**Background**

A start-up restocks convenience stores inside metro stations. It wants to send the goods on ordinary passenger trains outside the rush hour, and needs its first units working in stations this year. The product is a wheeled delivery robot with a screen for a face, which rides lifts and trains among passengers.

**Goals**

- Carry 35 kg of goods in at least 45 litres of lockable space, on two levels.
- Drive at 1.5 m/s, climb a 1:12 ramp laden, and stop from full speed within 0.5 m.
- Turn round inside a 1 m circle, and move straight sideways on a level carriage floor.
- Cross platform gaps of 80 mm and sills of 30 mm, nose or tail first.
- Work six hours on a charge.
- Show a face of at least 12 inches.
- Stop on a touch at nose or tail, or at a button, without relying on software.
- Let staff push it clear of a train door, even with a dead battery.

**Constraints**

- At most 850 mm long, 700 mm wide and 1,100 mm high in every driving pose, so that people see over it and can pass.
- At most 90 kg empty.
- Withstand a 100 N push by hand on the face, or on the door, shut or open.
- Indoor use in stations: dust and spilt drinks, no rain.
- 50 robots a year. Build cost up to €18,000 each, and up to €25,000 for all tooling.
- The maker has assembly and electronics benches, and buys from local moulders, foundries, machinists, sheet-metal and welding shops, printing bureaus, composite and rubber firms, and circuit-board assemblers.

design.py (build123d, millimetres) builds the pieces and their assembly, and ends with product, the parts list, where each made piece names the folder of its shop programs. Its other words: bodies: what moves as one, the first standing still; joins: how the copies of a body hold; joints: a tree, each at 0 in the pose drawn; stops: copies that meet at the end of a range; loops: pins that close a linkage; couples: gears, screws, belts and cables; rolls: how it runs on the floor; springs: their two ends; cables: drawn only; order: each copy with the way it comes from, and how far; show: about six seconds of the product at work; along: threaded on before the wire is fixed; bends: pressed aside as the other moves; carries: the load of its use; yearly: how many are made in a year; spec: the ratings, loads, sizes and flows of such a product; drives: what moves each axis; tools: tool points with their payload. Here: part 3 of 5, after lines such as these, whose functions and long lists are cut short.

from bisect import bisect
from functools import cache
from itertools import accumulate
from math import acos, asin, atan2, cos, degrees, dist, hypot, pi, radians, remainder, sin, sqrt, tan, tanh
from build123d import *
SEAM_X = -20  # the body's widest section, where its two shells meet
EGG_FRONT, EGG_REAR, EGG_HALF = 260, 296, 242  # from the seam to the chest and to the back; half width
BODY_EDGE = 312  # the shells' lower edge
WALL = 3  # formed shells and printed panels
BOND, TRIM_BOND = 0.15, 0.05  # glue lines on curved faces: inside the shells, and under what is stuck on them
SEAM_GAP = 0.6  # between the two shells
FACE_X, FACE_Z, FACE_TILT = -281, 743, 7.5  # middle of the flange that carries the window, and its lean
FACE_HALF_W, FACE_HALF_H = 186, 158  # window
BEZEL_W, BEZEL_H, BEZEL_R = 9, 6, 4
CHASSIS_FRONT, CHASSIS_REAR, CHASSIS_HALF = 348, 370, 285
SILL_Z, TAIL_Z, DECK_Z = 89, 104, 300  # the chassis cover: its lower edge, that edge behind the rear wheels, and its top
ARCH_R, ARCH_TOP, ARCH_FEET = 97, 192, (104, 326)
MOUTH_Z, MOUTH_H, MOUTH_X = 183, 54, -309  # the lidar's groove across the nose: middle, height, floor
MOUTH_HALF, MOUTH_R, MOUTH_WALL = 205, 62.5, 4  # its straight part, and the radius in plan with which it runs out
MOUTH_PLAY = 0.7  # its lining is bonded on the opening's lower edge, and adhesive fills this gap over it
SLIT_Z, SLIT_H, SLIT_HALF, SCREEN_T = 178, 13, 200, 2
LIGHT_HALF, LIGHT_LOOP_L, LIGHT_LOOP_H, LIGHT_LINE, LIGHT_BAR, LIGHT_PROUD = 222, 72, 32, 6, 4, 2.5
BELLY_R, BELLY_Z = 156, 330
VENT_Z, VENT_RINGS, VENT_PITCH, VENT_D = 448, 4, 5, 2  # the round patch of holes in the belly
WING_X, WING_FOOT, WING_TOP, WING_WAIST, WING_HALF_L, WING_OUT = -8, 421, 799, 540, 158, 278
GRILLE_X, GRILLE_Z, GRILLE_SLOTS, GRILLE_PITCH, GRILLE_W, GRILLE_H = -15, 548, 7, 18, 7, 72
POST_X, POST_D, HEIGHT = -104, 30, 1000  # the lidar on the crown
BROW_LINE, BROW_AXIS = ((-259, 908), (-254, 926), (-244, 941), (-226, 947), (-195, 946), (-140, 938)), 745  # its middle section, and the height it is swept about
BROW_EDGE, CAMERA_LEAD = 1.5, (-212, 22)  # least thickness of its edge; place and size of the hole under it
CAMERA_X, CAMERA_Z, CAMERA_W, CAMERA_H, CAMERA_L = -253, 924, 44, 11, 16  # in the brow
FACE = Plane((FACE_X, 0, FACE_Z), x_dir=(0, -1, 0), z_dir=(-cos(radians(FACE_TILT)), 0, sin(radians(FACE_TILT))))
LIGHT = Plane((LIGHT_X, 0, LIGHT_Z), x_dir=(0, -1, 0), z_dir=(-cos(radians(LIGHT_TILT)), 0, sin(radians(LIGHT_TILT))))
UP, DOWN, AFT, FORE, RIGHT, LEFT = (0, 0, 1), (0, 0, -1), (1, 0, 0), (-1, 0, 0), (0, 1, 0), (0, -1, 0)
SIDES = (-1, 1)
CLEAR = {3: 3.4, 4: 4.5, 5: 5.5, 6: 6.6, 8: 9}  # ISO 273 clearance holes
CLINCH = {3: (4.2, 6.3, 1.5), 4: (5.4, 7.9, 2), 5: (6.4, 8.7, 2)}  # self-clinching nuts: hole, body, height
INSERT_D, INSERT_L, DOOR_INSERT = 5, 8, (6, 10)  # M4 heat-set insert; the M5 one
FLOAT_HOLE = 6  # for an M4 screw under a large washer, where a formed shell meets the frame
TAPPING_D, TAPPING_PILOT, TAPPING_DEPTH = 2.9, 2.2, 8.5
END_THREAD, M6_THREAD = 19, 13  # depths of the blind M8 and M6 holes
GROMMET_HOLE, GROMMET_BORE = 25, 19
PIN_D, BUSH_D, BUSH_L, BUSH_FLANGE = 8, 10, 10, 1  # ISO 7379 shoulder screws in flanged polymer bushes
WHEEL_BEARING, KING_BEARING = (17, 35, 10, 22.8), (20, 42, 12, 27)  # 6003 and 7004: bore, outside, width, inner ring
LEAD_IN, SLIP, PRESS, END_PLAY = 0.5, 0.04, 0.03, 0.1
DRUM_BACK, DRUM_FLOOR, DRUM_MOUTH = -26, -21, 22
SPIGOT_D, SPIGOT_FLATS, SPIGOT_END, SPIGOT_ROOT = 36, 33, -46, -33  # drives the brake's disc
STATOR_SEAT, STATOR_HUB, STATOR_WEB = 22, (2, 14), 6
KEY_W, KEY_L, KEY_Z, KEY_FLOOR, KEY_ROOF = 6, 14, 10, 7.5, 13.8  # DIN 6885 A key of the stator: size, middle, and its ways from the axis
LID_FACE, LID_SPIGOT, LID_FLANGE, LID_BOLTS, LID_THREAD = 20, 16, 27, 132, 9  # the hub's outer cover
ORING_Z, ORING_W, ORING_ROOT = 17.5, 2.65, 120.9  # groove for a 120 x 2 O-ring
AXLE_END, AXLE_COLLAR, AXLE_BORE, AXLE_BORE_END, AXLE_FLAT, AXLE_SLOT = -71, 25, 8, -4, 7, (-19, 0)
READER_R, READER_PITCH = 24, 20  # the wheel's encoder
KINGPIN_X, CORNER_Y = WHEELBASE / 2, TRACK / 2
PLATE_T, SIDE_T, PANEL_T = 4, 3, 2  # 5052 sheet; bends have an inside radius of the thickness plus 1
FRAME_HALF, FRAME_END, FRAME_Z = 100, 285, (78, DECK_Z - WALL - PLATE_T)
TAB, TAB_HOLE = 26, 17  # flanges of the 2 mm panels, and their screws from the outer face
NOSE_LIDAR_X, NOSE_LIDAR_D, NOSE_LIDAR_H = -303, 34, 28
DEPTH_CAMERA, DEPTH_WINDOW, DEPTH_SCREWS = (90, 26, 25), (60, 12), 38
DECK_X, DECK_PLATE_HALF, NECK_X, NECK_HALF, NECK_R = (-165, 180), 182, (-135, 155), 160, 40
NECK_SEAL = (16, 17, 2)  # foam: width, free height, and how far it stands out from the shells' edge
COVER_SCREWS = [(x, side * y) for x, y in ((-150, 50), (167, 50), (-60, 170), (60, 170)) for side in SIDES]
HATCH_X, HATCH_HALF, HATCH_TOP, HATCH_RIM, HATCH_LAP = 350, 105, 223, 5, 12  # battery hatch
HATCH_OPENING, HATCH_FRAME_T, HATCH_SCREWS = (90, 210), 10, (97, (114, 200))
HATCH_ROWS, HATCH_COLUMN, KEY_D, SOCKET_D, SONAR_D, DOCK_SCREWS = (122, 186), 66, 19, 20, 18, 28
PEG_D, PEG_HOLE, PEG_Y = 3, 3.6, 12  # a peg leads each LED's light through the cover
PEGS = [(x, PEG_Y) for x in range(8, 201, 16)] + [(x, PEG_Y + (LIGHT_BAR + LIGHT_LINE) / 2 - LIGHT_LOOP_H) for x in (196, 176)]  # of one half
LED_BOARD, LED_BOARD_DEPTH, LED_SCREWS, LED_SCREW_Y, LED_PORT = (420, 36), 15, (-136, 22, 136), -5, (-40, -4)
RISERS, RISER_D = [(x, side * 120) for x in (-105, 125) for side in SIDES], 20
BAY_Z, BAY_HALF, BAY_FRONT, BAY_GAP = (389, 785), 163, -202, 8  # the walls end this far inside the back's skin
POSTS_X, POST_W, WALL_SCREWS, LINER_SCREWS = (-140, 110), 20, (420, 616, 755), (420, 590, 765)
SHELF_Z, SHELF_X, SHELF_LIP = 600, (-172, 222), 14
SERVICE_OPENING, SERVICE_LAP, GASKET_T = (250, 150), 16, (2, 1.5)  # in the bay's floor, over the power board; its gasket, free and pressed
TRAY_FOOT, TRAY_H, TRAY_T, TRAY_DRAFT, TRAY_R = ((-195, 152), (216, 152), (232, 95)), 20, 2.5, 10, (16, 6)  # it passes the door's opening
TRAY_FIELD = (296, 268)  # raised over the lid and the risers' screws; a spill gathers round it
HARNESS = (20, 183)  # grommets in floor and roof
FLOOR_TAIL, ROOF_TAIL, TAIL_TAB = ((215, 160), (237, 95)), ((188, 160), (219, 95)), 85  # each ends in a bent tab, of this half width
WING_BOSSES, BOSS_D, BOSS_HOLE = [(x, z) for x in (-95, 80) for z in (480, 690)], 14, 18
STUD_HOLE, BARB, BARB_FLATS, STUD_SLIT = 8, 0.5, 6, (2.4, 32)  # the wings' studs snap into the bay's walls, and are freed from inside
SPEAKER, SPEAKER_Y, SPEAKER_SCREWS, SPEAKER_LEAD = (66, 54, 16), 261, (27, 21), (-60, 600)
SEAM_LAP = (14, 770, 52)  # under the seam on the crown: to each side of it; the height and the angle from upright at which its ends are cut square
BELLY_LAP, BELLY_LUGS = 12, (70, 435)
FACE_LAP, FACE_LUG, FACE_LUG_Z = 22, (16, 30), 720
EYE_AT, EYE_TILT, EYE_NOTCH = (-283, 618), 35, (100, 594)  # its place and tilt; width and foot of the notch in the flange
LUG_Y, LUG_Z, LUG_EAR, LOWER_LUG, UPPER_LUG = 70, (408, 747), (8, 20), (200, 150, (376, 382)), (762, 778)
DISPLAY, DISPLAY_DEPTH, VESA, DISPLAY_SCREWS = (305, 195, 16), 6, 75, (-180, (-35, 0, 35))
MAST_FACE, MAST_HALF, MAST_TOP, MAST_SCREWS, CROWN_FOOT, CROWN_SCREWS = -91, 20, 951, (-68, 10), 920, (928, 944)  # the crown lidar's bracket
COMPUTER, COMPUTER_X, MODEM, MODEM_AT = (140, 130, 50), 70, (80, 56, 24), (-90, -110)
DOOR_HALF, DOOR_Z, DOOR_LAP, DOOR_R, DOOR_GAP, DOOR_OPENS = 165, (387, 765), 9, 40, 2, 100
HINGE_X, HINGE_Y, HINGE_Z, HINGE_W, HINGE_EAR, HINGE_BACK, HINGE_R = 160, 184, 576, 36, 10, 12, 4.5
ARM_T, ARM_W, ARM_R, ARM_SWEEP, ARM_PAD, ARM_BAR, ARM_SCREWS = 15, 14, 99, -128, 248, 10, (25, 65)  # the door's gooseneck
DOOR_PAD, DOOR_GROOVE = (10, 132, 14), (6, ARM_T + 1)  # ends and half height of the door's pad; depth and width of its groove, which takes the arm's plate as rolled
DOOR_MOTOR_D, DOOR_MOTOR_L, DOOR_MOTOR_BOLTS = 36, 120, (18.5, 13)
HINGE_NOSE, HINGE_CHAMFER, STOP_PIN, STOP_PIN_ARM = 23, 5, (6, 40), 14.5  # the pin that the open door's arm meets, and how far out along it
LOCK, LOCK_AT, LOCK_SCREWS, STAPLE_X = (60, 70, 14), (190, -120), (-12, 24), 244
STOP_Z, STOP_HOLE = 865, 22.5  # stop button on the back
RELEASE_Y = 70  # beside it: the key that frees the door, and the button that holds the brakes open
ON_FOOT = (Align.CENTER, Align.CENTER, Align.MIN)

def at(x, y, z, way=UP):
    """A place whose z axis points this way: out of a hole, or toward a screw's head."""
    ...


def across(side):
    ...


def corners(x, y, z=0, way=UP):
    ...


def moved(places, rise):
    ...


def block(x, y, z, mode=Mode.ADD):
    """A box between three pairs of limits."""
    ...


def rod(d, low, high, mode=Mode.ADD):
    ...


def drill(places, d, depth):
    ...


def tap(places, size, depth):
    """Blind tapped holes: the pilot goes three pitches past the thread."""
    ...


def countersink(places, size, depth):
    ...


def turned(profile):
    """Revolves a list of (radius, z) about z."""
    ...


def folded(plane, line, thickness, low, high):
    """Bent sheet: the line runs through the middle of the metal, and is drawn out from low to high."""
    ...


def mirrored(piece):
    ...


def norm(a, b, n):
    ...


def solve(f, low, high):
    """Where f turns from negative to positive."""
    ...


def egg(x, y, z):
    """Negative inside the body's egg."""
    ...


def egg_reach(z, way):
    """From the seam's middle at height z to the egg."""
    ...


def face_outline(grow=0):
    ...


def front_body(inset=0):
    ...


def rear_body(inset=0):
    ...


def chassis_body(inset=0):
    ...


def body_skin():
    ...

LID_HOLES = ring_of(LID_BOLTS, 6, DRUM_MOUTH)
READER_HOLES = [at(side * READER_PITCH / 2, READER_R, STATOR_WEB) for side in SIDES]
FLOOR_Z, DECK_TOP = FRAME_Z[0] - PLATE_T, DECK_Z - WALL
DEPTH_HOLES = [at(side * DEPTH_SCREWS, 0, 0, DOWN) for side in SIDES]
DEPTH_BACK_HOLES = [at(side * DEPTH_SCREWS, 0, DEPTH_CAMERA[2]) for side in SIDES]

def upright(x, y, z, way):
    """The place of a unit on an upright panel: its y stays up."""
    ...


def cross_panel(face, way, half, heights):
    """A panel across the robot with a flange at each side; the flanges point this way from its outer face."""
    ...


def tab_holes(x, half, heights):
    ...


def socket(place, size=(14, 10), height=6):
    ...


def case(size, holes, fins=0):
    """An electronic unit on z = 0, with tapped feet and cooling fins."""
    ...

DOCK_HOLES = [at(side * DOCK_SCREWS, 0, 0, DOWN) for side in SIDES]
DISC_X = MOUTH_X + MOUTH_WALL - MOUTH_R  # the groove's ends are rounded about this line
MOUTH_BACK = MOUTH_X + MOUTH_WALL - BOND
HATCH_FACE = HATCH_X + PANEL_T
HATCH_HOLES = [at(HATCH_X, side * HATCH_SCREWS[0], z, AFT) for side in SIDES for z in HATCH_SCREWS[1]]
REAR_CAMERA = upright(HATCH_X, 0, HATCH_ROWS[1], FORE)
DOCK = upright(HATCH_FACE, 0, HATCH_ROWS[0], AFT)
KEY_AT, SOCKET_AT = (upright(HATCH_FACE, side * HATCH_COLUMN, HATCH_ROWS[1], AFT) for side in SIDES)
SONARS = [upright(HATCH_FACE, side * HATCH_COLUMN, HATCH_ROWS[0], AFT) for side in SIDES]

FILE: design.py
PEG_HOLES = [LIGHT.location * Pos(side * x, y) for side in SIDES for x, y in PEGS]


def arch_corners():
    """One arch from its inner foot to its outer foot: the two feet, and where the straight flanks meet its arc."""
    centre, ends = (KINGPIN_X, ARCH_TOP - ARCH_R), []
    for foot, way in zip(ARCH_FEET, SIDES):
        turn = atan2(SILL_Z - centre[1], foot - centre[0]) + way * acos(ARCH_R / dist(centre, (foot, SILL_Z)))
        ends.append((centre[0] + ARCH_R * cos(turn), centre[1] + ARCH_R * sin(turn)))
    return (ARCH_FEET[0], SILL_Z), *ends, (ARCH_FEET[1], SILL_Z)


def neck_outline():
    with BuildSketch() as neck:
        with Locations((sum(NECK_X) / 2, 0)):
            RectangleRounded(NECK_X[1] - NECK_X[0], 2 * NECK_HALF, NECK_R)
    return neck.sketch


def mouth_room(gap=0):
    """The opening across the nose."""
    with BuildPart() as room:
        with BuildSketch(Plane.XY.offset(MOUTH_Z)):
            with Locations((DISC_X, 0)):
                SlotCenterToCenter(2 * MOUTH_HALF, 2 * (MOUTH_R - gap), rotation=90)
        extrude(amount=MOUTH_H / 2 - gap, both=True)
    return room.part


def make_chassis_cover():
    inner, up, down, outer = arch_corners()
    with BuildPart() as cover:
        add(chassis_body())
        add(chassis_body(WALL), mode=Mode.SUBTRACT)
        split(bisect_by=Plane.XY.offset(SILL_Z))
        with BuildSketch(Plane.XZ):
            with BuildLine():
                ThreePointArc(up, (KINGPIN_X, ARCH_TOP), down)
                Polyline(down, outer, (outer[0], 0), (inner[0], 0), inner, up)
            make_face()
            mirror(about=Plane.YZ)
        extrude(amount=CHASSIS_HALF + 10, both=True, mode=Mode.SUBTRACT)
        block((KINGPIN_X, CHASSIS_REAR + 10), (-CHASSIS_HALF - 10, CHASSIS_HALF + 10), (0, TAIL_Z), Mode.SUBTRACT)
        extrude(neck_outline(), DECK_Z + 1, mode=Mode.SUBTRACT)
        add(mouth_room(), mode=Mode.SUBTRACT)
        block((FRAME_END, CHASSIS_REAR + 10), (-HATCH_HALF - HATCH_RIM, HATCH_HALF + HATCH_RIM), (0, HATCH_TOP + HATCH_RIM), Mode.SUBTRACT)
        drill([at(x, y, DECK_Z + 1) for x, y in COVER_SCREWS], 5, 2 * WALL)
        drill(PEG_HOLES, PEG_HOLE, 12)
    return cover.part


def make_right_mouth():
    """Half of the lining of the nose's groove; the printer takes no longer piece."""
    low, high, reach = MOUTH_Z - MOUTH_H / 2, MOUTH_Z + MOUTH_H / 2, MOUTH_X - DISC_X
    with BuildSketch(Plane.XZ) as groove:
        with BuildLine():
            Polyline((20, low + 2), (0, low + 2), (0, high - 2), (36, high - 2))
            Spline((36, high - 2), (reach, SLIT_Z + SLIT_H / 2 + 1), tangents=((1, -0.25), (0.35, -1)))
            Line((reach, SLIT_Z + SLIT_H / 2 + 1), (reach, SLIT_Z - SLIT_H / 2 - 1))
            Spline((reach, SLIT_Z - SLIT_H / 2 - 1), (20, low + 2), tangents=((-1, -0.5), (-1, -0.3)))
        make_face()
    with BuildPart() as mouth:
        add(mouth_room(BOND))
        block((DISC_X, 0), (END_PLAY, CHASSIS_HALF), (low, high - MOUTH_PLAY), Mode.INTERSECT)
        add(chassis_body(), mode=Mode.INTERSECT)
        section = groove.sketch.moved(Pos(DISC_X, MOUTH_HALF))
        add([Solid.extrude(section.face(), (0, -MOUTH_HALF, 0)), Solid.revolve(section.face(), 90, Axis((DISC_X, MOUTH_HALF, 0), UP))], mode=Mode.SUBTRACT)
        with BuildSketch(Plane.YZ.offset(MOUTH_BACK)):
            with Locations((0, SLIT_Z)):
                SlotOverall(2 * SLIT_HALF, SLIT_H)
            with Locations((0, MOUTH_Z)):
                Rectangle(NOSE_LIDAR_D + 2, NOSE_LIDAR_H + 2)
        extrude(amount=-20, mode=Mode.SUBTRACT)
    return mouth.part


def make_left_mouth():
    return mirrored(make_right_mouth())


def make_slit_screen():
    with BuildPart() as screen:
        Box(SLIT_HALF + 4 - (NOSE_LIDAR_D / 2 + 1), SLIT_H + 10, SCREEN_T, align=ON_FOOT)
    return screen.part


def light_outline():
    """The left half of the bar and its loop, on the plane of the light."""
    middle, top = LIGHT_HALF - LIGHT_LOOP_L / 2, PEG_Y + LIGHT_BAR / 2
    with BuildSketch() as light:
        with Locations((middle, top - LIGHT_LOOP_H / 2)):
            SlotOverall(LIGHT_LOOP_L, LIGHT_LOOP_H)
            SlotOverall(LIGHT_LOOP_L - 2 * LIGHT_LINE, LIGHT_LOOP_H - 2 * LIGHT_LINE, mode=Mode.SUBTRACT)
        with Locations((middle - LIGHT_LOOP_L / 2 + LIGHT_LOOP_H / 2, top)):
            Rectangle(LIGHT_LOOP_H, 10, align=(Align.MAX, Align.MAX), mode=Mode.SUBTRACT)  # the loop is open under the bar
        with Locations((END_PLAY, PEG_Y)):
            Rectangle(middle, LIGHT_BAR, align=(Align.MIN, Align.CENTER))  # the bar is parted in its middle to fit the printer
    return light.sketch


@cache
def make_left_light_guide():
    here = LIGHT.location.inverse()
    with BuildPart() as guide:
        extrude(light_outline(), 14, both=True)
        add(here * chassis_body(-LIGHT_PROUD), mode=Mode.INTERSECT)
        add(here * chassis_body(-TRIM_BOND), mode=Mode.SUBTRACT)
        for hole in PEG_HOLES[len(PEGS) :]:
            skin = min((hit - hole.position).length for hit, _ in chassis_body().find_intersection_points(Axis(hole.position, LIGHT.z_dir)))
            with Locations(here * hole):
                rod(PEG_D, 3.5 - LED_BOARD_DEPTH, 1 - skin)
    return guide.part


def make_right_light_guide():
    return mirrored(make_left_light_guide())


def make_light_post():
    """On the plane of the light, for the middle of the bar."""
    with BuildPart() as post:
        block((-7, 7), (LED_SCREW_Y - 6, LED_SCREW_Y + 6), (-LED_BOARD_DEPTH, 0))
        add(LIGHT.to_local_coords(chassis_body(WALL + BOND)), mode=Mode.INTERSECT)
        drill([at(0, LED_SCREW_Y, -LED_BOARD_DEPTH, DOWN)], TAPPING_PILOT, TAPPING_DEPTH)
    return post.part


def make_hatch_frame():
    back, half, top = HATCH_X - HATCH_FRAME_T, HATCH_HALF + HATCH_RIM - BOND, HATCH_TOP + HATCH_RIM - BOND
    with BuildPart() as lap:
        block((back, CHASSIS_REAR), (-half - HATCH_LAP, half + HATCH_LAP), (TAIL_Z, top + HATCH_LAP))
        add(chassis_body(WALL + BOND), mode=Mode.INTERSECT)
    with BuildPart() as frame:
        block((back, CHASSIS_REAR + 5), (-half, half), (TAIL_Z, top))
        add(chassis_body(), mode=Mode.INTERSECT)
        add(lap.part)
        block((HATCH_X, CHASSIS_REAR + 5), (-HATCH_HALF, HATCH_HALF), (0, HATCH_TOP), Mode.SUBTRACT)
        block((back, CHASSIS_REAR), (-HATCH_OPENING[0], HATCH_OPENING[0]), (0, HATCH_OPENING[1]), Mode.SUBTRACT)
        drill(HATCH_HOLES, INSERT_D, HATCH_FRAME_T)
    return frame.part


def make_hatch():
    with BuildPart() as hatch:
        block((HATCH_X, HATCH_FACE), (0.5 - HATCH_HALF, HATCH_HALF - 0.5), (TAIL_Z, HATCH_TOP - 0.5))
        fillet(hatch.edges().filter_by(Axis.X), 3)
        with BuildSketch(Plane(REAR_CAMERA)):
            SlotOverall(*DEPTH_WINDOW)
        extrude(amount=-PANEL_T, mode=Mode.SUBTRACT)
        drill(moved(HATCH_HOLES + [REAR_CAMERA * hole for hole in DEPTH_HOLES] + [DOCK * hole for hole in DOCK_HOLES], PANEL_T), CLEAR[4], PANEL_T)
        for places, d in (([KEY_AT], KEY_D + 0.3), ([SOCKET_AT], SOCKET_D + 0.3), (SONARS, SONAR_D + 0.3), ([DOCK], 12)):
            drill(places, d, PANEL_T)
    return hatch.part


def neck_turn(y):
    """The angle from the tail at which the shells' lower edge passes this y, toward the nose."""
    return solve(lambda turn: y - egg_reach(BODY_EDGE, (cos(turn), sin(turn), 0)) * sin(turn), pi / 2, pi)


def neck_band(start, end, insets):
    """A band that follows the shells' lower edge between two angles."""
    turns = [start + (end - start) * k / 24 for k in range(25)]
    edges = [[(SEAM_X + (r := egg_reach(BODY_EDGE, (cos(t), sin(t), 0)) - inset) * cos(t), r * sin(t)) for t in turns] for inset in insets]
    with BuildSketch() as band:
        with BuildLine():
            for edge in edges:
                for k in range(0, 24, 2):
                    ThreePointArc(*edge[k : k + 3])
            for k in (0, -1):
                Line(edges[0][k], edges[1][k])
        make_face()
    return band.sketch


def make_neck_seal():
    """The shells squeeze it by 30%. It ends at each side of the belly."""
    end = neck_turn(BELLY_R + 1)
    with BuildPart() as seal:
        extrude(neck_band(-end, end, (-NECK_SEAL[2], NECK_SEAL[0] - NECK_SEAL[2])), NECK_SEAL[1], dir=UP)
    return seal.part


# ---------------------------------------------------------------- cargo frame
BAY_OUT, ROOF_TOP = BAY_HALF + PANEL_T, BAY_Z[1] + PLATE_T
POSTS = [(x, side * (BAY_OUT + POST_W / 2)) for x in POSTS_X for side in SIDES]
HINGE_BLOCK_Z = [HINGE_Z + side * (ARM_T / 2 + BUSH_FLANGE + END_PLAY + HINGE_EAR) for side in SIDES]
HINGE_BOLTS = [at(POSTS_X[1] + POST_W / 2, BAY_OUT + POST_W / 2, HINGE_Z + side * 13.5, FORE) for side in SIDES]
HINGE = Pos(HINGE_X, HINGE_Y, HINGE_Z)
COMPUTER_AT, MODEM_PLACE = Pos(COMPUTER_X, 0, ROOF_TOP), Pos(*MODEM_AT, ROOF_TOP)
COMPUTER_HOLES, MODEM_HOLES = corners(COMPUTER[0] / 2 - 12, COMPUTER[1] / 2 - 12, 0, DOWN), [at(side * 30, 0, 0, DOWN) for side in SIDES]
ROOF_NUTS = [(DISPLAY_SCREWS[0], y) for y in DISPLAY_SCREWS[1]] + [(MAST_SCREWS[0], side * MAST_SCREWS[1]) for side in SIDES]
LOCK_HOLES = [at(LOCK_AT[0] + LOCK_SCREWS[0], LOCK_AT[1] + side * LOCK_SCREWS[1], SHELF_Z) for side in SIDES]
DISPLAY_AT = FACE.location * Pos(0, 0, -DISPLAY_DEPTH - DISPLAY[2])
DISPLAY_HOLES = corners(VESA / 2, VESA / 2, 0, DOWN)
RISER_H = BAY_Z[0] - PLATE_T - DECK_TOP

RISER_HOLES, POST_ENDS = ([at(0, 0, low, DOWN), at(0, 0, high)] for low, high in ((0, RISER_H), BAY_Z))
POST_HOLES = [at(0, POST_W / 2, z, RIGHT) for z in WALL_SCREWS]
SERVICE_HOLES = [(a * (SERVICE_OPENING[0] + SERVICE_LAP) / 2, b * (SERVICE_OPENING[1] + SERVICE_LAP) / 2) for a, b in [(a, b) for a in (-1, -1 / 3, 1 / 3, 1) for b in SIDES] + [(a, 0) for a in SIDES]]
LID_TOP = BAY_Z[0] + GASKET_T[1] + SIDE_T
TAB_FACES = [tail[-1][0] + 2 * PLATE_T + 1 for tail in (FLOOR_TAIL, ROOF_TAIL)]
LUG_HOLES = [[at(x, side * LUG_Y, z, AFT) for side in SIDES] for x, z in zip(TAB_FACES, LUG_Z)]
FACE_LUG_HOLES = [at(x - POST_W / 2, y, FACE_LUG_Z, AFT) for x, y in POSTS[:2]]
FRONT_CAMERA = Plane((EYE_AT[0], 0, EYE_AT[1]), x_dir=RIGHT, z_dir=(cos(radians(EYE_TILT)), 0, sin(radians(EYE_TILT)))).location
CROWN_HOLES = [at(MAST_FACE, 0, z, AFT) for z in CROWN_SCREWS]


def make_riser():
    with BuildPart() as riser:
        rod(RISER_D, 0, RISER_H)
        tap(RISER_HOLES, 8, END_THREAD)
    return riser.part


def post(hinge):
    with BuildPart() as post:
        block((-POST_W / 2, POST_W / 2), (-POST_W / 2, POST_W / 2), BAY_Z)
        tap(POST_ENDS, 8, END_THREAD)
        drill(POST_HOLES, 5, POST_W)
        drill([at(POST_W / 2, 0, FACE_LUG_Z, AFT)], FLOAT_HOLE, POST_W)  # for a face lug's screw, or in a rear post for its driver
        if hinge:
            drill([at(POST_W / 2, 0, bolt.position.Z, AFT) for bolt in HINGE_BOLTS], CLEAR[5], POST_W)
    return post.part


def make_post():
    return post(hinge=False)


def make_hinge_post():
    return post(hinge=True)


def bay_plate(top, tail, lugs, holes):
    edge = BAY_OUT + POST_W + 1
    half = [(BAY_FRONT, BAY_HALF - 3), (POSTS_X[0] - POST_W / 2 - 2, edge), (HARNESS[0] - 40, edge + 17), (HARNESS[0] + 25, edge + 17), (POSTS_X[1] + POST_W / 2 + 2, edge), *tail]
    with BuildPart() as plate:
        with BuildSketch(Plane.XY.offset(top)) as flat:
            Polygon(*[(x, -y) for x, y in half], *half[::-1], align=None)
            fillet(flat.vertices(), 10)
            for places, d in ((POSTS, CLEAR[8]), ([(HARNESS[0], side * HARNESS[1]) for side in SIDES], GROMMET_HOLE), *holes):
                with Locations(*places):
                    Circle(d / 2, mode=Mode.SUBTRACT)
        extrude(amount=-PLATE_T)
        middle, (face, _, screws) = top - PLATE_T / 2, lugs[0].position
        folded(Plane.XZ, [(tail[0][0] - 10, middle), (face - PLATE_T / 2, middle), (face - PLATE_T / 2, screws + (9 if screws > top else -9))], PLATE_T, -TAIL_TAB, TAIL_TAB)
        drill(lugs, CLINCH[4][0], PLATE_T)
    return plate.part


def service_outline(lap):
    with BuildSketch() as outline:
        RectangleRounded(*(size + 2 * lap for size in SERVICE_OPENING), SERVICE_LAP / 2)
    return outline.sketch


def make_bay_floor():
    with BuildPart() as floor:
        add(bay_plate(BAY_Z[0], FLOOR_TAIL, LUG_HOLES[0], [(RISERS, CLEAR[8]), (SERVICE_HOLES, CLINCH[4][0])]))
        extrude(service_outline(0), ROOF_TOP, mode=Mode.SUBTRACT)
    return floor.part


def make_service_lid():
    """Fuses, plugs, contactor and power board are reached and changed through it."""
    with BuildPart() as lid:
        extrude(service_outline(SERVICE_LAP), SIDE_T)
        countersink([at(x, y, SIDE_T) for x, y in SERVICE_HOLES], 4, SIDE_T)
    return lid.part


def make_lid_gasket():
    """The lid presses it by 25%."""
    with BuildPart() as gasket:
        extrude(service_outline(SERVICE_LAP), GASKET_T[0])
        extrude(service_outline(0), GASKET_T[0], mode=Mode.SUBTRACT)
        drill([at(x, y, GASKET_T[0]) for x, y in SERVICE_HOLES], CLEAR[4], GASKET_T[0])
    return gasket.part


def tray_body(inset=0):
    """On z = 0, and drawn on above the tray's rim."""
    rise, slope = LID_TOP - BAY_Z[0], tan(radians(TRAY_DRAFT))
    with BuildPart() as body:
        with BuildSketch(Plane.XY.offset(inset)) as foot:
            Polygon(*[(x, -y) for x, y in TRAY_FOOT], *TRAY_FOOT[::-1], align=None)
            fillet(foot.vertices(), TRAY_R[0])
            if inset:
                offset(amount=inset * (slope - 1))
        extrude(amount=TRAY_H + 5 - inset, taper=-TRAY_DRAFT)
        fillet(body.edges().group_by(Axis.Z)[0], TRAY_R[1] - inset)
        with BuildSketch(Plane.XY.offset(rise + inset)):
            RectangleRounded(*(size + 0.8 * inset for size in TRAY_FIELD), TRAY_R[0] + 0.4 * inset)
        extrude(amount=-rise, taper=-45, mode=Mode.SUBTRACT)
    return body.part


def make_bay_tray():
    """The goods stand in it. It holds 1.5 l of a spill, and lifts out to be washed."""
    with BuildPart() as tray:
        add(tray_body())
        add(tray_body(TRAY_T), mode=Mode.SUBTRACT)
        split(bisect_by=Plane.XY.offset(TRAY_H), keep=Keep.BOTTOM)
    return tray.part


def make_roof():
    feet = [(place * hole).position for place, holes in ((COMPUTER_AT, COMPUTER_HOLES), (MODEM_PLACE, MODEM_HOLES)) for hole in holes]
    return bay_plate(ROOF_TOP, ROOF_TAIL, LUG_HOLES[1], [(ROOF_NUTS, CLINCH[5][0]), ([(p.X, p.Y) for p in feet], CLEAR[4])])


def bay_wall(hinge):
    """Flat, as it is cut: its y is the robot's z. Its rear edge follows the shell."""
    front, low, high = BAY_FRONT + 6, BAY_Z[0] + 0.5, BAY_Z[1] - 0.5
    back = [(round(solve(lambda x: egg(x, BAY_OUT, z), 0, FAR)) - BAY_GAP, z) for z in (low + (high - low) * k / 8 for k in range(9))]
    with BuildPart() as wall:
        with BuildSketch():
            Polygon((front, low), *back, (front, high), align=None)
            if hinge:
                with Locations((POSTS_X[1] + POST_W, HINGE_Z)):
                    RectangleRounded(FAR, ARM_T + 4, 5, align=(Align.MIN, Align.CENTER), mode=Mode.SUBTRACT)  # for the door's arm
            else:
                with Locations((POSTS_X[1] + POST_W + 5, STAPLE_Z)):
                    SlotOverall(22, 10, mode=Mode.SUBTRACT)  # for the lock's lead and its release cable
            for places, d in (([(x, z) for x in POSTS_X for z in WALL_SCREWS], CLEAR[5]), ([(BAY_FRONT + TAB_HOLE, z) for z in LINER_SCREWS], CLINCH[5][0]), (WING_BOSSES, STUD_HOLE)):
                with Locations(*places):
                    Circle(d / 2, mode=Mode.SUBTRACT)
        extrude(amount=PANEL_T / 2, both=True)
    return wall.part


def make_bay_wall():
    return bay_wall(hinge=False)


def make_hinge_wall():
    return bay_wall(hinge=True)


BELLY_HOLES = [at(BAY_FRONT, side * BELLY_LUGS[0], BELLY_LUGS[1], AFT) for side in SIDES]


def make_bay_front():
    with BuildPart() as front:
        cross_panel(BAY_FRONT, 1, BAY_HALF, (BAY_Z[0] + 0.5, BAY_Z[1] - 0.5))
        drill(tab_holes(BAY_FRONT + TAB_HOLE, BAY_HALF, LINER_SCREWS), CLEAR[5], PANEL_T)
        drill(moved(BELLY_HOLES, PANEL_T), FLOAT_HOLE, PANEL_T)
    return front.part


def make_shelf():
    side, middle, (front, rear) = BAY_HALF - PANEL_T / 2, SHELF_Z + PANEL_T / 2, SHELF_X
    with BuildPart() as shelf:
        folded(Plane.YZ, [(-side, SHELF_Z + TAB), (-side, middle), (side, middle), (side, SHELF_Z + TAB)], PANEL_T, front, rear - 2 * PANEL_T - 1)
        folded(Plane.XZ, [(rear - PANEL_T / 2, SHELF_Z + SHELF_LIP), (rear - PANEL_T / 2, middle), (LOCK_AT[0], middle)], PANEL_T, 8 - BAY_HALF, BAY_HALF - 8)  # the lip keeps the lock in line
        drill([hole for x in POSTS_X for hole in tab_holes(x, BAY_HALF, WALL_SCREWS[1:2])], CLEAR[5], PANEL_T)
        drill(moved(LOCK_HOLES, PANEL_T), CLEAR[4], PANEL_T)
    return shelf.part


def make_display_bracket():
    """It carries the display and, under it, the front depth camera."""
    back, lean, top = (DISPLAY_AT * Pos(0, 0, -SIDE_T / 2)).position, tan(radians(FACE_TILT)), ROOF_TOP + SIDE_T / 2

    def behind_camera(up):
        point = (FRONT_CAMERA * Pos(0, up, DEPTH_CAMERA[2] + SIDE_T / 2)).position
        return point.X, point.Z

    def behind_display(z):
        return back.X + (z - back.Z) * lean, z

    knee = solve(lambda up: behind_display(behind_camera(up)[1])[0] - behind_camera(up)[0], 0, VESA)
    with BuildPart() as bracket:
        folded(Plane.XZ, [behind_camera(-DEPTH_CAMERA[1] / 2), behind_camera(knee), behind_display(top), (DISPLAY_SCREWS[0] + 15, top)], SIDE_T, -50, 50)
        drill(moved([DISPLAY_AT * hole for hole in DISPLAY_HOLES] + [FRONT_CAMERA * hole for hole in DEPTH_BACK_HOLES], SIDE_T), CLEAR[4], SIDE_T)
        drill([at(DISPLAY_SCREWS[0], y, ROOF_TOP + SIDE_T) for y in DISPLAY_SCREWS[1]], CLEAR[5], SIDE_T)
        with BuildSketch(Plane(FRONT_CAMERA).offset(DEPTH_CAMERA[2])):
            RectangleRounded(18, 12, 1)  # the camera's socket
        extrude(amount=SIDE_T, mode=Mode.SUBTRACT)
    return bracket.part


def make_lidar_mast():
    foot, web = ROOF_TOP + SIDE_T / 2, MAST_FACE + SIDE_T / 2
    with BuildPart() as mast:
        folded(Plane.XZ, [(MAST_SCREWS[0] + 12, foot), (web, foot), (web, MAST_TOP)], SIDE_T, -MAST_HALF, MAST_HALF)
        drill([at(MAST_SCREWS[0], side * MAST_SCREWS[1], ROOF_TOP + SIDE_T) for side in SIDES], CLEAR[5], SIDE_T)
        drill(moved(CROWN_HOLES, SIDE_T), CLEAR[3], SIDE_T)
    return mast.part


def make_display():
    with BuildPart() as display:
        case(DISPLAY, DISPLAY_HOLES)
        socket(at(-70, 70, 0, DOWN), (18, 10), 4)
    return display.part


def make_computer():
    length, width, height = COMPUTER
    with BuildPart() as computer:
        case(COMPUTER, COMPUTER_HOLES, fins=15)
        for y in (-50, -32, 32, 50):
            socket(upright(-length / 2, y, height / 2, FORE))
        socket(upright(-length / 2, -41, 10, FORE))
        for x, side in [(x, side) for x in (-50, -30, -10, 10) for side in SIDES]:
            socket(upright(x, side * width / 2, height / 2, across(side)))
    return computer.part


def make_modem():
    with BuildPart() as modem:
        case(MODEM, MODEM_HOLES)
        socket(upright(MODEM[0] / 2, 0, MODEM[2] / 2, AFT))
        with Locations((-28, 16), (28, 16)):
            rod(9, 0, MODEM[2] + 60)  # aerials
    return modem.part


def make_crown_lidar():
    r, top = POST_D / 2, HEIGHT - CROWN_FOOT
    with BuildPart() as lidar:
        turned([(0, 0), (r, 0), (r, top - 22), (r - 0.6, top - 21.4), (r - 0.6, top - 6), (r, top - 5.4), (r, top - 1.5), (r - 1.5, top), (0, top)])
        block((MAST_FACE - POST_X, r), (-r, r), (0, MAST_TOP - CROWN_FOOT), Mode.SUBTRACT)  # the flat that lies on the mast
        drill([Pos(-POST_X, 0, -CROWN_FOOT) * hole for hole in CROWN_HOLES], 3, 8)
    return lidar.part


def make_brow_camera():
    """It looks toward +z."""
    with BuildPart() as camera:
        with BuildSketch():
            SlotOverall(CAMERA_W, CAMERA_H)
        extrude(amount=-CAMERA_L)
        drill([Pos(x, 0) for x in (-14, 0, 14)], 6, 0.5)
    return camera.part


SPEAKER_HOLES = corners(*SPEAKER_SCREWS, 0, DOWN)


def make_speaker():
    """Its cone faces +z."""
    length, width, depth = SPEAKER
    with BuildPart() as speaker:
        with BuildSketch():
            RectangleRounded(length, width, 8)
        extrude(amount=-2)
        with BuildSketch():
            SlotOverall(length - 12, width - 10)
        extrude(amount=-9, taper=40)
        rod(28, -depth, -8)
        with BuildSketch():
            SlotOverall(length - 18, width - 16)
        extrude(amount=-6, taper=55, mode=Mode.SUBTRACT)
        drill(moved(SPEAKER_HOLES, 2), CLEAR[3], 2)
    return speaker.part


def make_stop_body():
    with BuildPart() as body:
        turned([(0, -14), (11, -14), (11, 0), (14.75, 0), (14.75, 10), (13.75, 11), (9.15, 11), (9.15, 5), (0, 5)])
    return body.part


def make_stop_head():
    with BuildPart() as head:
        rod(40, 20, 39)
        fillet(head.edges().group_by(Axis.Z)[-1], 9.5)
        rod(18, 10.2, 20)
    return head.part


def make_stop_contacts():
    with BuildPart() as contacts:
        block((-14.75, 14.75), (-19, 19), (-47, -11))
        rod(22, -14, -11, Mode.SUBTRACT)
    return contacts.part


# ---------------------------------------------------------------- door drive
DOOR_MOTOR_HOLES = corners(*DOOR_MOTOR_BOLTS, 0, DOWN)
STOP_PIN_AT = Pos(HINGE_X, HINGE_Y) * Rot(0, 0, ARM_SWEEP + DOOR_OPENS) * Pos(STOP_PIN_ARM, (ARM_W + STOP_PIN[0]) / 2)
ARM_HOLES = [at(ARM_PAD, y, HINGE_Z, FORE) for y in ARM_SCREWS]
ARM_SET_SCREW = at(0, ARM_W, 0, RIGHT)
STAPLE_Z = SHELF_Z - LOCK[2] / 2
STAPLE_HOLES = [at(STAPLE_X, LOCK_AT[1] + side * 15, STAPLE_Z, FORE) for side in SIDES]


def make_hinge_block():
    back, (low, high) = POSTS_X[1] + POST_W / 2, HINGE_BLOCK_Z
    with BuildPart() as hinge:
        block((back, HINGE_X + HINGE_NOSE), (HINGE_Y - HINGE_W / 2, HINGE_Y + HINGE_W / 2), HINGE_BLOCK_Z)
        chamfer(hinge.edges().filter_by(Axis.Z).group_by(Axis.X)[-1].sort_by(Axis.Y)[-1], HINGE_CHAMFER)  # clears the shell
        block((back + HINGE_BACK, HINGE_X + HINGE_W), (HINGE_Y - HINGE_W, HINGE_Y + HINGE_W), (low + HINGE_EAR, high - HINGE_EAR), Mode.SUBTRACT)
        fillet([e for e in hinge.edges().filter_by(Axis.Y) if abs(e.center().X - back - HINGE_BACK) < 0.01], HINGE_R)
        drill([at(HINGE_X, HINGE_Y, high)], BUSH_D, high - low)
        drill(moved([STOP_PIN_AT], high), STOP_PIN[0], high - low)
        drill([Pos(HINGE_X, HINGE_Y, low) * hole for hole in DOOR_MOTOR_HOLES], 3, HINGE_EAR)
        tap(HINGE_BOLTS, 5, HINGE_BACK)
    return hinge.part


def make_door_arm():
    """About the hinge's axis."""
    pad, outer, inner = ARM_PAD - HINGE_X, ARM_R + ARM_W / 2, ARM_R - ARM_W / 2
    with BuildPart() as arm:
        with BuildSketch() as flat:
            with BuildLine():
                CenterArc((0, 0), ARM_R, ARM_SWEEP, -ARM_SWEEP - degrees(acos((pad - ARM_BAR / 2) / ARM_R)))
            trace(line_width=ARM_W)
            with Locations((pad, DOOR_PAD[0] - HINGE_Y)):
                Rectangle(ARM_BAR, HINGE_Y - DOOR_PAD[0] - sqrt(inner**2 - (pad - ARM_BAR) ** 2), align=(Align.MAX, Align.MIN))
            with Locations((pad, 0)):
                Rectangle(outer, 2 * outer, align=(Align.MIN, Align.CENTER), mode=Mode.SUBTRACT)
            with PolarLocations(ARM_R / 2, 1, ARM_SWEEP):
                SlotCenterToCenter(ARM_R, ARM_W)
            Circle(ARM_W)
            Circle(PIN_D / 2, mode=Mode.SUBTRACT)
        extrude(amount=ARM_T / 2, both=True)
        drill([ARM_SET_SCREW], 4, ARM_W)
        drill([HINGE.inverse() * hole for hole in moved(ARM_HOLES, ARM_BAR)], CLEAR[5], ARM_BAR)
    return arm.part


def make_door_motor():
    """Its flange's face is on z = 0."""
    with BuildPart() as motor:
        with BuildSketch():
            RectangleRounded(2 * HINGE_NOSE, HINGE_W, HINGE_CHAMFER)
        extrude(amount=-4)
        rod(DOOR_MOTOR_D, -DOOR_MOTOR_L, 0)
        drill(moved(DOOR_MOTOR_HOLES, 4), CLEAR[3], 4)
        rod(PIN_D + 0.1, -10, 0, Mode.SUBTRACT)
    return motor.part


def make_door_motor_shaft():
    """With a flat toward +y."""
    with BuildPart() as shaft:
        rod(PIN_D - 0.02, -10, 37)
        chamfer(shaft.edges().group_by(Axis.Z)[-1], LEAD_IN)
        block((-PIN_D, PIN_D), (PIN_D / 2 - 1, PIN_D), (12, 25), Mode.SUBTRACT)
    return shaft.part


def make_door_lock():
    (length, width, height), (x, y) = LOCK, LOCK_AT
    with BuildPart() as lock:
        block((x - length / 2, x + length / 2), (y - width / 2, y + width / 2), (SHELF_Z - height, SHELF_Z))
        with BuildSketch(Plane.XZ.offset(-y)):
            with Locations((x + length / 2, STAPLE_Z)):
                Polygon((-20, -3), (-6, -3), (0, -6), (0, 6), (-6, 3), (-20, 3), align=None)  # the claw is behind this flared mouth
        extrude(amount=15, both=True, mode=Mode.SUBTRACT)
        drill(LOCK_HOLES, 4, 10)
    return lock.part


def make_lock_staple():
    y = LOCK_AT[1]
    with BuildPart() as staple:
        block((STAPLE_X - 2, STAPLE_X), (y - 21, y + 21), (STAPLE_Z - 6, STAPLE_Z + 6))
        folded(Plane.XY, [(STAPLE_X - 1, y - 7), (LOCK_AT[0] + 18, y - 7), (LOCK_AT[0] + 18, y + 7), (STAPLE_X - 1, y + 7)], 3, STAPLE_Z - 1.5, STAPLE_Z + 1.5)
        drill(moved(STAPLE_HOLES, 2), CLEAR[4], 2)
    return staple.part


# ---------------------------------------------------------------- shells
FAR = 400  # beyond the skin


def on_skin(half, point, way):
    """Where a line from inside leaves a shell, and the shell's normal there."""
    return max(body_skin()[half].find_intersection_points(Axis(point, way)), key=lambda hit: hit[0].dot(Vector(way)))


@cache
def stop_place(y=0):
    point, normal = on_skin(1, (0, y, STOP_Z), AFT)
    return Plane(point, x_dir=Vector(UP).cross(normal), z_dir=normal).location


def belly_outline(grow=0):
    with BuildSketch(Plane.YZ.offset(SEAM_X - 100)) as arch:
        with Locations((0, BELLY_Z - 50)):
            SlotCenterToCenter(100, 2 * (BELLY_R + grow), rotation=90)
    return arch.sketch


def door_outline(grow=0):
    with BuildSketch(Plane.YZ.offset(POSTS_X[1])) as door:
        with Locations((0, sum(DOOR_Z) / 2)):
            RectangleRounded(2 * (DOOR_HALF + grow), DOOR_Z[1] - DOOR_Z[0] + 2 * grow, DOOR_R + grow)
    return door.sketch


def face_opening():
    """Seen from the front."""
    with BuildSketch(Plane.YZ.offset(FACE_X + 30)) as opening:
        with Locations((0, FACE_Z)):
            add(face_outline(-FACE_LAP))
        with Locations((0, EYE_NOTCH[1])):
            RectangleRounded(EYE_NOTCH[0], 2 * FACE_LAP, 8, align=(Align.CENTER, Align.MIN))
    return opening.sketch


def wing_holes(half):
    return [at(x, side * FAR, z, across(side)) for x, z in WING_BOSSES if (x > SEAM_X) == half for side in SIDES]


def make_front_shell():
    with BuildPart() as shell:
        add(front_body())
        add(front_body(WALL), mode=Mode.SUBTRACT)
        block((-FAR, SEAM_X - SEAM_GAP / 2), (-FAR, FAR), (BODY_EDGE, HEIGHT), Mode.INTERSECT)
        extrude(belly_outline(), -FAR, mode=Mode.SUBTRACT)
        extrude(face_opening(), -FAR, mode=Mode.SUBTRACT)
        drill(wing_holes(0), BOSS_HOLE, FAR)
        drill([at(SPEAKER_LEAD[0], side * FAR, SPEAKER_LEAD[1], across(side)) for side in SIDES], 8, FAR)
        drill([at(POST_X, 0, HEIGHT)], POST_D + 2, HEIGHT - MAST_TOP)
        drill([at(CAMERA_LEAD[0], 0, HEIGHT)], CAMERA_LEAD[1], HEIGHT - FACE_Z - FACE_HALF_H)
    return shell.part


def make_rear_shell():
    with BuildPart() as shell:
        add(rear_body())
        add(rear_body(WALL), mode=Mode.SUBTRACT)
        block((SEAM_X + SEAM_GAP / 2, FAR), (-FAR, FAR), (BODY_EDGE, HEIGHT), Mode.INTERSECT)
        extrude(door_outline(-DOOR_LAP), FAR, mode=Mode.SUBTRACT)
        drill(wing_holes(1), BOSS_HOLE, FAR)
        drill(moved([stop_place()], 2), STOP_HOLE, 10)
        drill(moved([stop_place(side * RELEASE_Y) for side in SIDES], 2), KEY_D + 0.5, 10)
    return shell.part


def make_seam_lap():
    """Bonded inside the front shell. The rear shell lies over it, so the seam stays flush and drips stay off the computer."""
    (lap, apex, angle), sides = SEAM_LAP, []
    half = (HEIGHT - apex) * tan(radians(angle))
    for body, way, gap in ((front_body, -1, BOND), (rear_body, 1, 3 * BOND)):
        with BuildPart() as side:
            with BuildSketch(Plane.YZ.offset(SEAM_X)):
                Polygon((0, apex), (half, HEIGHT), (-half, HEIGHT), align=None)
            extrude(amount=way * lap)
            add(body(WALL + gap), mode=Mode.INTERSECT)
        sides.append(side.part)
    with BuildPart() as strip:
        add(sides)
        add(front_body(2 * WALL + 2), mode=Mode.SUBTRACT)
    return strip.part


def belly_plug(inset, grow, foot=BODY_EDGE):
    """What lies inside the front shell behind the belly's outline."""
    with BuildPart() as plug:
        extrude(belly_outline(grow), -FAR / 2)
        split(bisect_by=Plane.XY.offset(foot))
        add(front_body(inset), mode=Mode.INTERSECT)
    return plug.part


def make_belly():
    """A flush panel with a lap behind the shell, a skirt down to the chassis and two lugs."""
    lap, edge = WALL + BOND, neck_turn(BELLY_R - 1)
    with BuildPart() as skirt:
        extrude(neck_band(edge, 2 * pi - edge, (0.5, 0.5 + WALL)).moved(Pos(0, 0, BODY_EDGE)), 25, dir=DOWN)
        add(chassis_body(-1), mode=Mode.SUBTRACT)
    with BuildPart() as lugs:
        with Locations(*BELLY_HOLES):
            rod(BOSS_D, -100, 0)
        add(front_body(WALL / 2), mode=Mode.INTERSECT)
    with BuildPart() as belly:
        add([belly_plug(0, -BOND), belly_plug(lap, BELLY_LAP)])
        add(front_body(lap + WALL), mode=Mode.SUBTRACT)
        add(belly_plug(WALL, -BELLY_LAP, BODY_EDGE + BELLY_LAP), mode=Mode.SUBTRACT)
        add([skirt.part, lugs.part])
        drill(BELLY_HOLES, INSERT_D, INSERT_L + 2)
        with BuildSketch(Plane.YZ.offset(BAY_FRONT)):
            with Locations((0, VENT_Z)):
                Circle(VENT_D / 2)
                for ring in range(1, VENT_RINGS + 1):
                    with PolarLocations(ring * VENT_PITCH, 6 * ring):
                        Circle(VENT_D / 2)
        extrude(amount=-FAR / 2, mode=Mode.SUBTRACT)
    return belly.part


def make_face_window():
    with BuildPart() as window:
        extrude(face_outline(-0.2), WALL)
    return window.part


def make_bezel():
    with BuildPart() as bezel:
        extrude(face_outline(BEZEL_W), BEZEL_H)
        fillet(bezel.edges().group_by(Axis.Z)[-1], BEZEL_R)
        extrude(face_outline(), BEZEL_H, mode=Mode.SUBTRACT)
    return bezel.part


def make_face_lug():
    """Bonded behind the face's flange; it butts on a front post."""
    (width, height), x, z = FACE_LUG, POSTS_X[0] - POST_W / 2, FACE_LUG_Z
    with BuildPart() as lug:
        block((-FAR, x), (-width / 2, width / 2), (z - height / 2, z + height / 2))
        split(bisect_by=FACE.offset(-WALL), keep=Keep.BOTTOM)
        with BuildSketch(Plane.XZ):
            with Locations((x - 65, z)):
                SlotOverall(90, height - 12)
        extrude(amount=width, both=True, mode=Mode.SUBTRACT)
        drill([at(x, 0, z, AFT)], INSERT_D, INSERT_L + 3)
    return lug.part


def lug_ears(holes, root):
    """Two ears that stand in the door's opening, where a straight driver meets their screws."""
    thick, wide = LUG_EAR
    for x, y, z in (hole.position for hole in holes):
        block((x, x + thick), (y - wide / 2, y + wide / 2), (root, z + (9 if z > root else -9)))
    drill(moved(holes, thick), FLOAT_HOLE, thick)


def make_lower_lug():
    """A ledge bonded across the rear shell; it shuts the gap behind the bay's floor."""
    front, half, heights = LOWER_LUG
    with BuildPart() as lug:
        block((front, FAR), (-half, half), heights)
        block((TAB_FACES[0], FAR), (-TAIL_TAB, TAIL_TAB), (heights[0], DOOR_Z[0] + DOOR_LAP - 2))
        add(rear_body(WALL + BOND), mode=Mode.INTERSECT)
        lug_ears(LUG_HOLES[0], heights[1])
    return lug.part


def make_upper_lug():
    with BuildPart() as lug:
        block((TAB_FACES[1], FAR), (-TAIL_TAB, TAIL_TAB), UPPER_LUG)
        add(rear_body(WALL + BOND), mode=Mode.INTERSECT)
        lug_ears(LUG_HOLES[1], UPPER_LUG[0])
    return lug.part


def make_door():
    depth, width = DOOR_GROOVE
    with BuildPart() as ribs:
        block((ARM_PAD - 20, FAR), (LOCK_AT[1], DOOR_PAD[0]), (HINGE_Z - 2, HINGE_Z + 2))
        block((ARM_PAD - 20, FAR), (-2, 2), (DOOR_Z[0] + 25, DOOR_Z[1] - 25))
        add(rear_body(10), mode=Mode.SUBTRACT)
        block((ARM_PAD - depth, FAR), DOOR_PAD[:2], (HINGE_Z - DOOR_PAD[2], HINGE_Z + DOOR_PAD[2]))
        block((ARM_PAD - depth, ARM_PAD), DOOR_PAD[:2], (HINGE_Z - width / 2, HINGE_Z + width / 2), Mode.SUBTRACT)
        block((STAPLE_X, FAR), (LOCK_AT[1] - 22, LOCK_AT[1] + 22), (HINGE_Z - 4, STAPLE_Z + 8))
    with BuildPart() as door:
        extrude(door_outline(), FAR / 2)
        add(rear_body(-DOOR_GAP), mode=Mode.SUBTRACT)
        add(ribs.part)
        add(rear_body(-DOOR_GAP - WALL), mode=Mode.INTERSECT)
        drill(ARM_HOLES, DOOR_INSERT[0], DOOR_INSERT[1] + 2)
        drill(STAPLE_HOLES, INSERT_D, INSERT_L + 1)
    return door.part


def make_door_seal():
    """Foam tape, 3 thick; the lock draws the door in and presses it to 2."""
    with BuildPart() as seal:
        extrude(door_outline(-1), FAR / 2)
        extrude(door_outline(1 - DOOR_LAP), FAR / 2, mode=Mode.SUBTRACT)
        add(rear_body(-DOOR_GAP - 0.8), mode=Mode.INTERSECT)
        add(rear_body(), mode=Mode.SUBTRACT)
    return seal.part


def wing_share(x, z):
    """0 in the wing's middle, 1 on its outline."""
    up = (z - WING_WAIST) / (WING_TOP - WING_WAIST if z > WING_WAIST else WING_WAIST - WING_FOOT)
    return norm((x - WING_X) / (WING_HALF_L * (1 - 0.16 * min(max(up, 0), 1) ** 2)), up, 2.3)


def wing_inside(x, z):
    return on_skin(x >= SEAM_X, (x, 0, z), RIGHT)[0].Y + 0.8 + (WING_OUT - EGG_HALF - WALL - 0.8) * max(1 - wing_share(x, z) ** 2, 0) ** 1.5


def speaker_at(side):
    return upright(GRILLE_X, side * SPEAKER_Y, GRILLE_Z, across(side))


def barbed_tip():
    """It stands on z = 0, and catches behind a wall of the bay. Its halves give only across their slit, so its sides are flat."""
    neck, catch = STUD_HOLE / 2 - 0.2, PANEL_T + END_PLAY
    with BuildPart() as tip:
        turned([(0, 0), (neck, 0), (neck, catch), (STUD_HOLE / 2 + BARB, catch), (STUD_HOLE / 2 + BARB, catch + 0.8), (neck - 1, catch + 5), (0, catch + 5)])
        Box(BOSS_D, BARB_FLATS, FAR, mode=Mode.INTERSECT)
    return tip.part


@cache
def make_right_wing():
    xs = [WING_X + (WING_HALF_L + 4) * (k / 7 - 1) for k in range(15)]
    zs = [WING_FOOT - 4 + (WING_TOP - WING_FOOT + 8) * k / 18 for k in range(19)]
    inside = Face.make_surface_from_array_of_points([[(x, wing_inside(x, z), z) for x in xs] for z in zs], tol=0.05)
    turns = [k * pi / 18 for k in range(36)]
    reach = [solve(lambda r: wing_share(WING_X + r * cos(t), WING_WAIST + r * sin(t)) - 1, 0, FAR) for t in turns]
    speaker = [speaker_at(1) * hole for hole in SPEAKER_HOLES]
    bosses = [at(x, BAY_OUT, z, LEFT) for x, z in WING_BOSSES]
    with BuildPart() as studs:
        with Locations(*bosses):
            rod(BOSS_D, BAY_OUT - WING_OUT, 0)
        with Locations(*speaker):
            rod(7, SPEAKER_Y - WING_OUT, 0)
        add(Solid.extrude(inside.moved(Pos(0, WALL / 2)), (0, -FAR / 2, 0)), mode=Mode.INTERSECT)
        with Locations(*bosses):
            add(barbed_tip())
            Box(STUD_SLIT[0], 2 * BOSS_D, 2 * STUD_SLIT[1], mode=Mode.SUBTRACT)
    with BuildPart() as wing:
        with BuildSketch(Plane.XZ):
            with BuildLine():
                Spline(*[(WING_X + r * cos(t), WING_WAIST + r * sin(t)) for r, t in zip(reach, turns)], periodic=True)
            make_face()
            for k in range(GRILLE_SLOTS):
                step = k - (GRILLE_SLOTS - 1) / 2
                with Locations((GRILLE_X + step * GRILLE_PITCH, GRILLE_Z)):
                    SlotOverall(round(GRILLE_H * sqrt(1 - (step / 3.9) ** 2)), GRILLE_W, rotation=90, mode=Mode.SUBTRACT)
        extrude(amount=FAR, dir=RIGHT)
        add(Solid.extrude(inside, (0, WALL, 0)), mode=Mode.INTERSECT)
        add(studs.part)
        drill(speaker, TAPPING_PILOT, TAPPING_DEPTH)
    return wing.part


def make_left_wing():
    return mirrored(make_right_wing())


BROW_CAMERA = upright(CAMERA_X, 0, CAMERA_Z, FORE)
BROW_PLANE = Plane(BROW_CAMERA.position, z_dir=(-3, 0, 4))


def swept_brow(inset):
    line = [(x + inset, z - inset) for x, z in BROW_LINE]
    (front_x, front_z), (back_x, _) = line[0], line[-1]
    with BuildSketch(Plane.XZ) as section:
        with BuildLine():
            Spline(*line)
            Polyline(line[-1], (back_x, front_z - 28), (front_x + 9, front_z - 28), line[0])
        make_face()
    revolve(section.sketch, Axis((0, 0, BROW_AXIS), AFT))


def make_brow():
    with BuildPart() as hollow:
        swept_brow(WALL)
        block((-FAR, CAMERA_X + CAMERA_L + WALL), (-CAMERA_W / 2 - WALL, CAMERA_W / 2 + WALL), (FACE_Z, HEIGHT), Mode.SUBTRACT)  # the camera's seat stays
    with BuildPart() as brow:
        swept_brow(0)
        block((-FAR, 0), (-FAR, FAR), (FACE_Z + 80, HEIGHT), Mode.INTERSECT)
        edge = max((brow.part - front_body(-BROW_EDGE)).faces().filter_by(GeomType.BSPLINE), key=lambda face: face.area).outer_wire()
        with BuildSketch(BROW_PLANE):
            with BuildLine():
                Spline(*[tuple(BROW_PLANE.to_local_coords(p))[:2] for p in edge.positions([k / 72 for k in range(72)])], periodic=True)
            make_face()
        extrude(amount=FAR / 2, both=True, mode=Mode.INTERSECT)  # no feather edge
        add(front_body(-TRIM_BOND), mode=Mode.SUBTRACT)
        add(hollow.part, mode=Mode.SUBTRACT)
        with BuildSketch(Plane(BROW_CAMERA).offset(-CAMERA_L)):
            SlotOverall(CAMERA_W + 2 * BOND, CAMERA_H + 2 * BOND)
        extrude(amount=2 * CAMERA_L, mode=Mode.SUBTRACT)
        drill([BROW_CAMERA], 8, 2 * CAMERA_L)
    return brow.part


# ---------------------------------------------------------------- how it goes together
PLACES, BODIES, JOINS, ORDER = {}, {"frame": []}, [], []
JOINTS, LOOPS, COUPLES, SPRINGS, STOPS, BENDS, DRIVES, WHEELS = [], [], [], [], [], [], [], []


def xyz(vector):
    return [round(v, 3) + 0 for v in vector]


class Bench:
    """Pieces that are put together in one place, in order. Places and ways are given in its frame."""

    def __init__(self, name, frame=Location(), body="frame"):
        self.name, self.frame, self.body, self.steps = name, frame, body, []

    def point(self, *p):
        return xyz((self.frame * Pos(*p)).position)

    def way(self, way):
        return xyz((self.frame * Pos(*way)).position - self.frame.position)

    def copy(self, piece, place, body):
        PLACES.setdefault(piece, []).append(self.frame * place)
        name = f"{piece}-{len(PLACES[piece])}"
        BODIES.setdefault(body or self.body, []).append(name)
        return name

    def step(self, names, way, travel):
        """way: one direction, or a list of straight moves from the place outward."""
        moves = {"path": [self.way(move) for move in way]} if isinstance(way, list) else {"from": self.way(way), "travel": travel}
        if self.steps and self.steps[-1] == {"put": self.steps[-1]["put"], **moves} and self.steps[-1]["put"][0].rpartition("-")[0] == names[0].rpartition("-")[0] and len(names) == 1 and names[0][0] != "@":
            self.steps[-1]["put"] += names
        else:
            self.steps.append({"put": list(names), **moves} if self.steps else {"put": list(names)})

    def put(self, piece, places=Location(), way=None, travel=40, body=None, **joins):
        """Copies of a piece; each comes from its own +z unless a way is given. A join is named with the copy that it is made to."""
        names = []
        for place in places if isinstance(places, list) else [places]:
            names.append(self.copy(piece, place, body))
            self.step(names[-1:], way or tuple(Plane(place).z_dir), travel)
            JOINS.extend([names[-1], other, join] for join, other in joins.items())
        return names if isinstance(places, list) else names[0]

    def unit(self, parts, place=Location(), way=UP, travel=40):
        """The parts of one bought unit, each with the body that it moves with."""
        names = [self.copy(piece, place, body) for piece, body in parts.items()]
        self.step(names, way, travel)
        return names

    def screws(self, screw, holes, rise=0, body=None, beyond=12):
        return self.put(screw, moved(holes, rise), travel=float(screw.rpartition("x")[2]) + beyond, body=body)

    def take(self, bench, way, travel=40):
        ORDER.append({"group": bench.name, "steps": bench.steps})
        self.step(["@" + bench.name], way, travel)

    def joint(self, name, on, moves, point, axis, kind="hinge", **more):
        JOINTS.append({"name": name, "type": kind, "on": on, "moves": moves, "at": self.point(*point), "axis": self.way(axis), **more})

def build_wheel(name, frame):
    wheel, fork = f"{name} wheel", f"{name} fork"
    hub, axle, lid = Bench(f"{name} hub motor", frame, wheel), Bench(f"{name} stator", frame, fork), Bench(f"{name} hub cover", frame, wheel)
    shaft = axle.put("Axle")
    axle.put("Stator key", Plane((0, -KEY_FLOOR, KEY_Z), x_dir=UP, z_dir=LEFT).location, travel=15)
    stator, _ = axle.unit({"Hub stator": None, "Hub winding": None}, travel=60)
    JOINS.append([stator, shaft, "press"])
    axle.put("Axle grommet", at(0, 0, AXLE_END, DOWN), travel=15, press=shaft)  # the bore behind it is potted round the cable
    axle.put("Encoder reader", Pos(0, READER_R, STATOR_WEB))
    axle.screws("Cap screw M3x6", READER_HOLES, 3)
    axle.put("Wave washer", Pos(0, 0, DRUM_FLOOR), DOWN, 60)
    cover = lid.put("Hub cover")
    lid.put("Hub O-ring", Pos(0, 0, ORING_Z + ORING_W / 2), DOWN)
    lid.put("Wheel encoder ring", Pos(0, 0, LID_FACE - 2), DOWN, glue=cover)
    drum = hub.put("Hub drum")
    rotor = hub.put("Hub rotor", travel=60, glue=drum)
    hub.put("Hub seal", Pos(0, 0, SPIGOT_END), DOWN, press=drum)
    for bench, housing, z, way in ((hub, drum, DRUM_FLOOR - WHEEL_BEARING[2], UP), (lid, cover, LID_FACE, DOWN)):
        _, outer = bench.unit({"Wheel bearing inner": fork, "Wheel bearing outer": wheel}, Pos(0, 0, z), way, 70)
        JOINS.append([outer, housing, "press"])
    hub.take(axle, UP, 110)
    hub.take(lid, UP)
    hub.screws("Button screw M4x12", LID_HOLES, LID_FLANGE - DRUM_MOUTH)
    tyre = hub.put("Tyre", way=DOWN, travel=110, glue=drum)
    hub.unit({"Brake body": fork, "Brake lever": fork, "Brake disc": wheel}, way=DOWN, travel=50)
    DRIVES.append({"joint": wheel, "by": [stator, rotor], "rated": 5, "peak": 16, "speed": 980, "brake": True})
    WHEELS.append([wheel, tyre])
    return hub
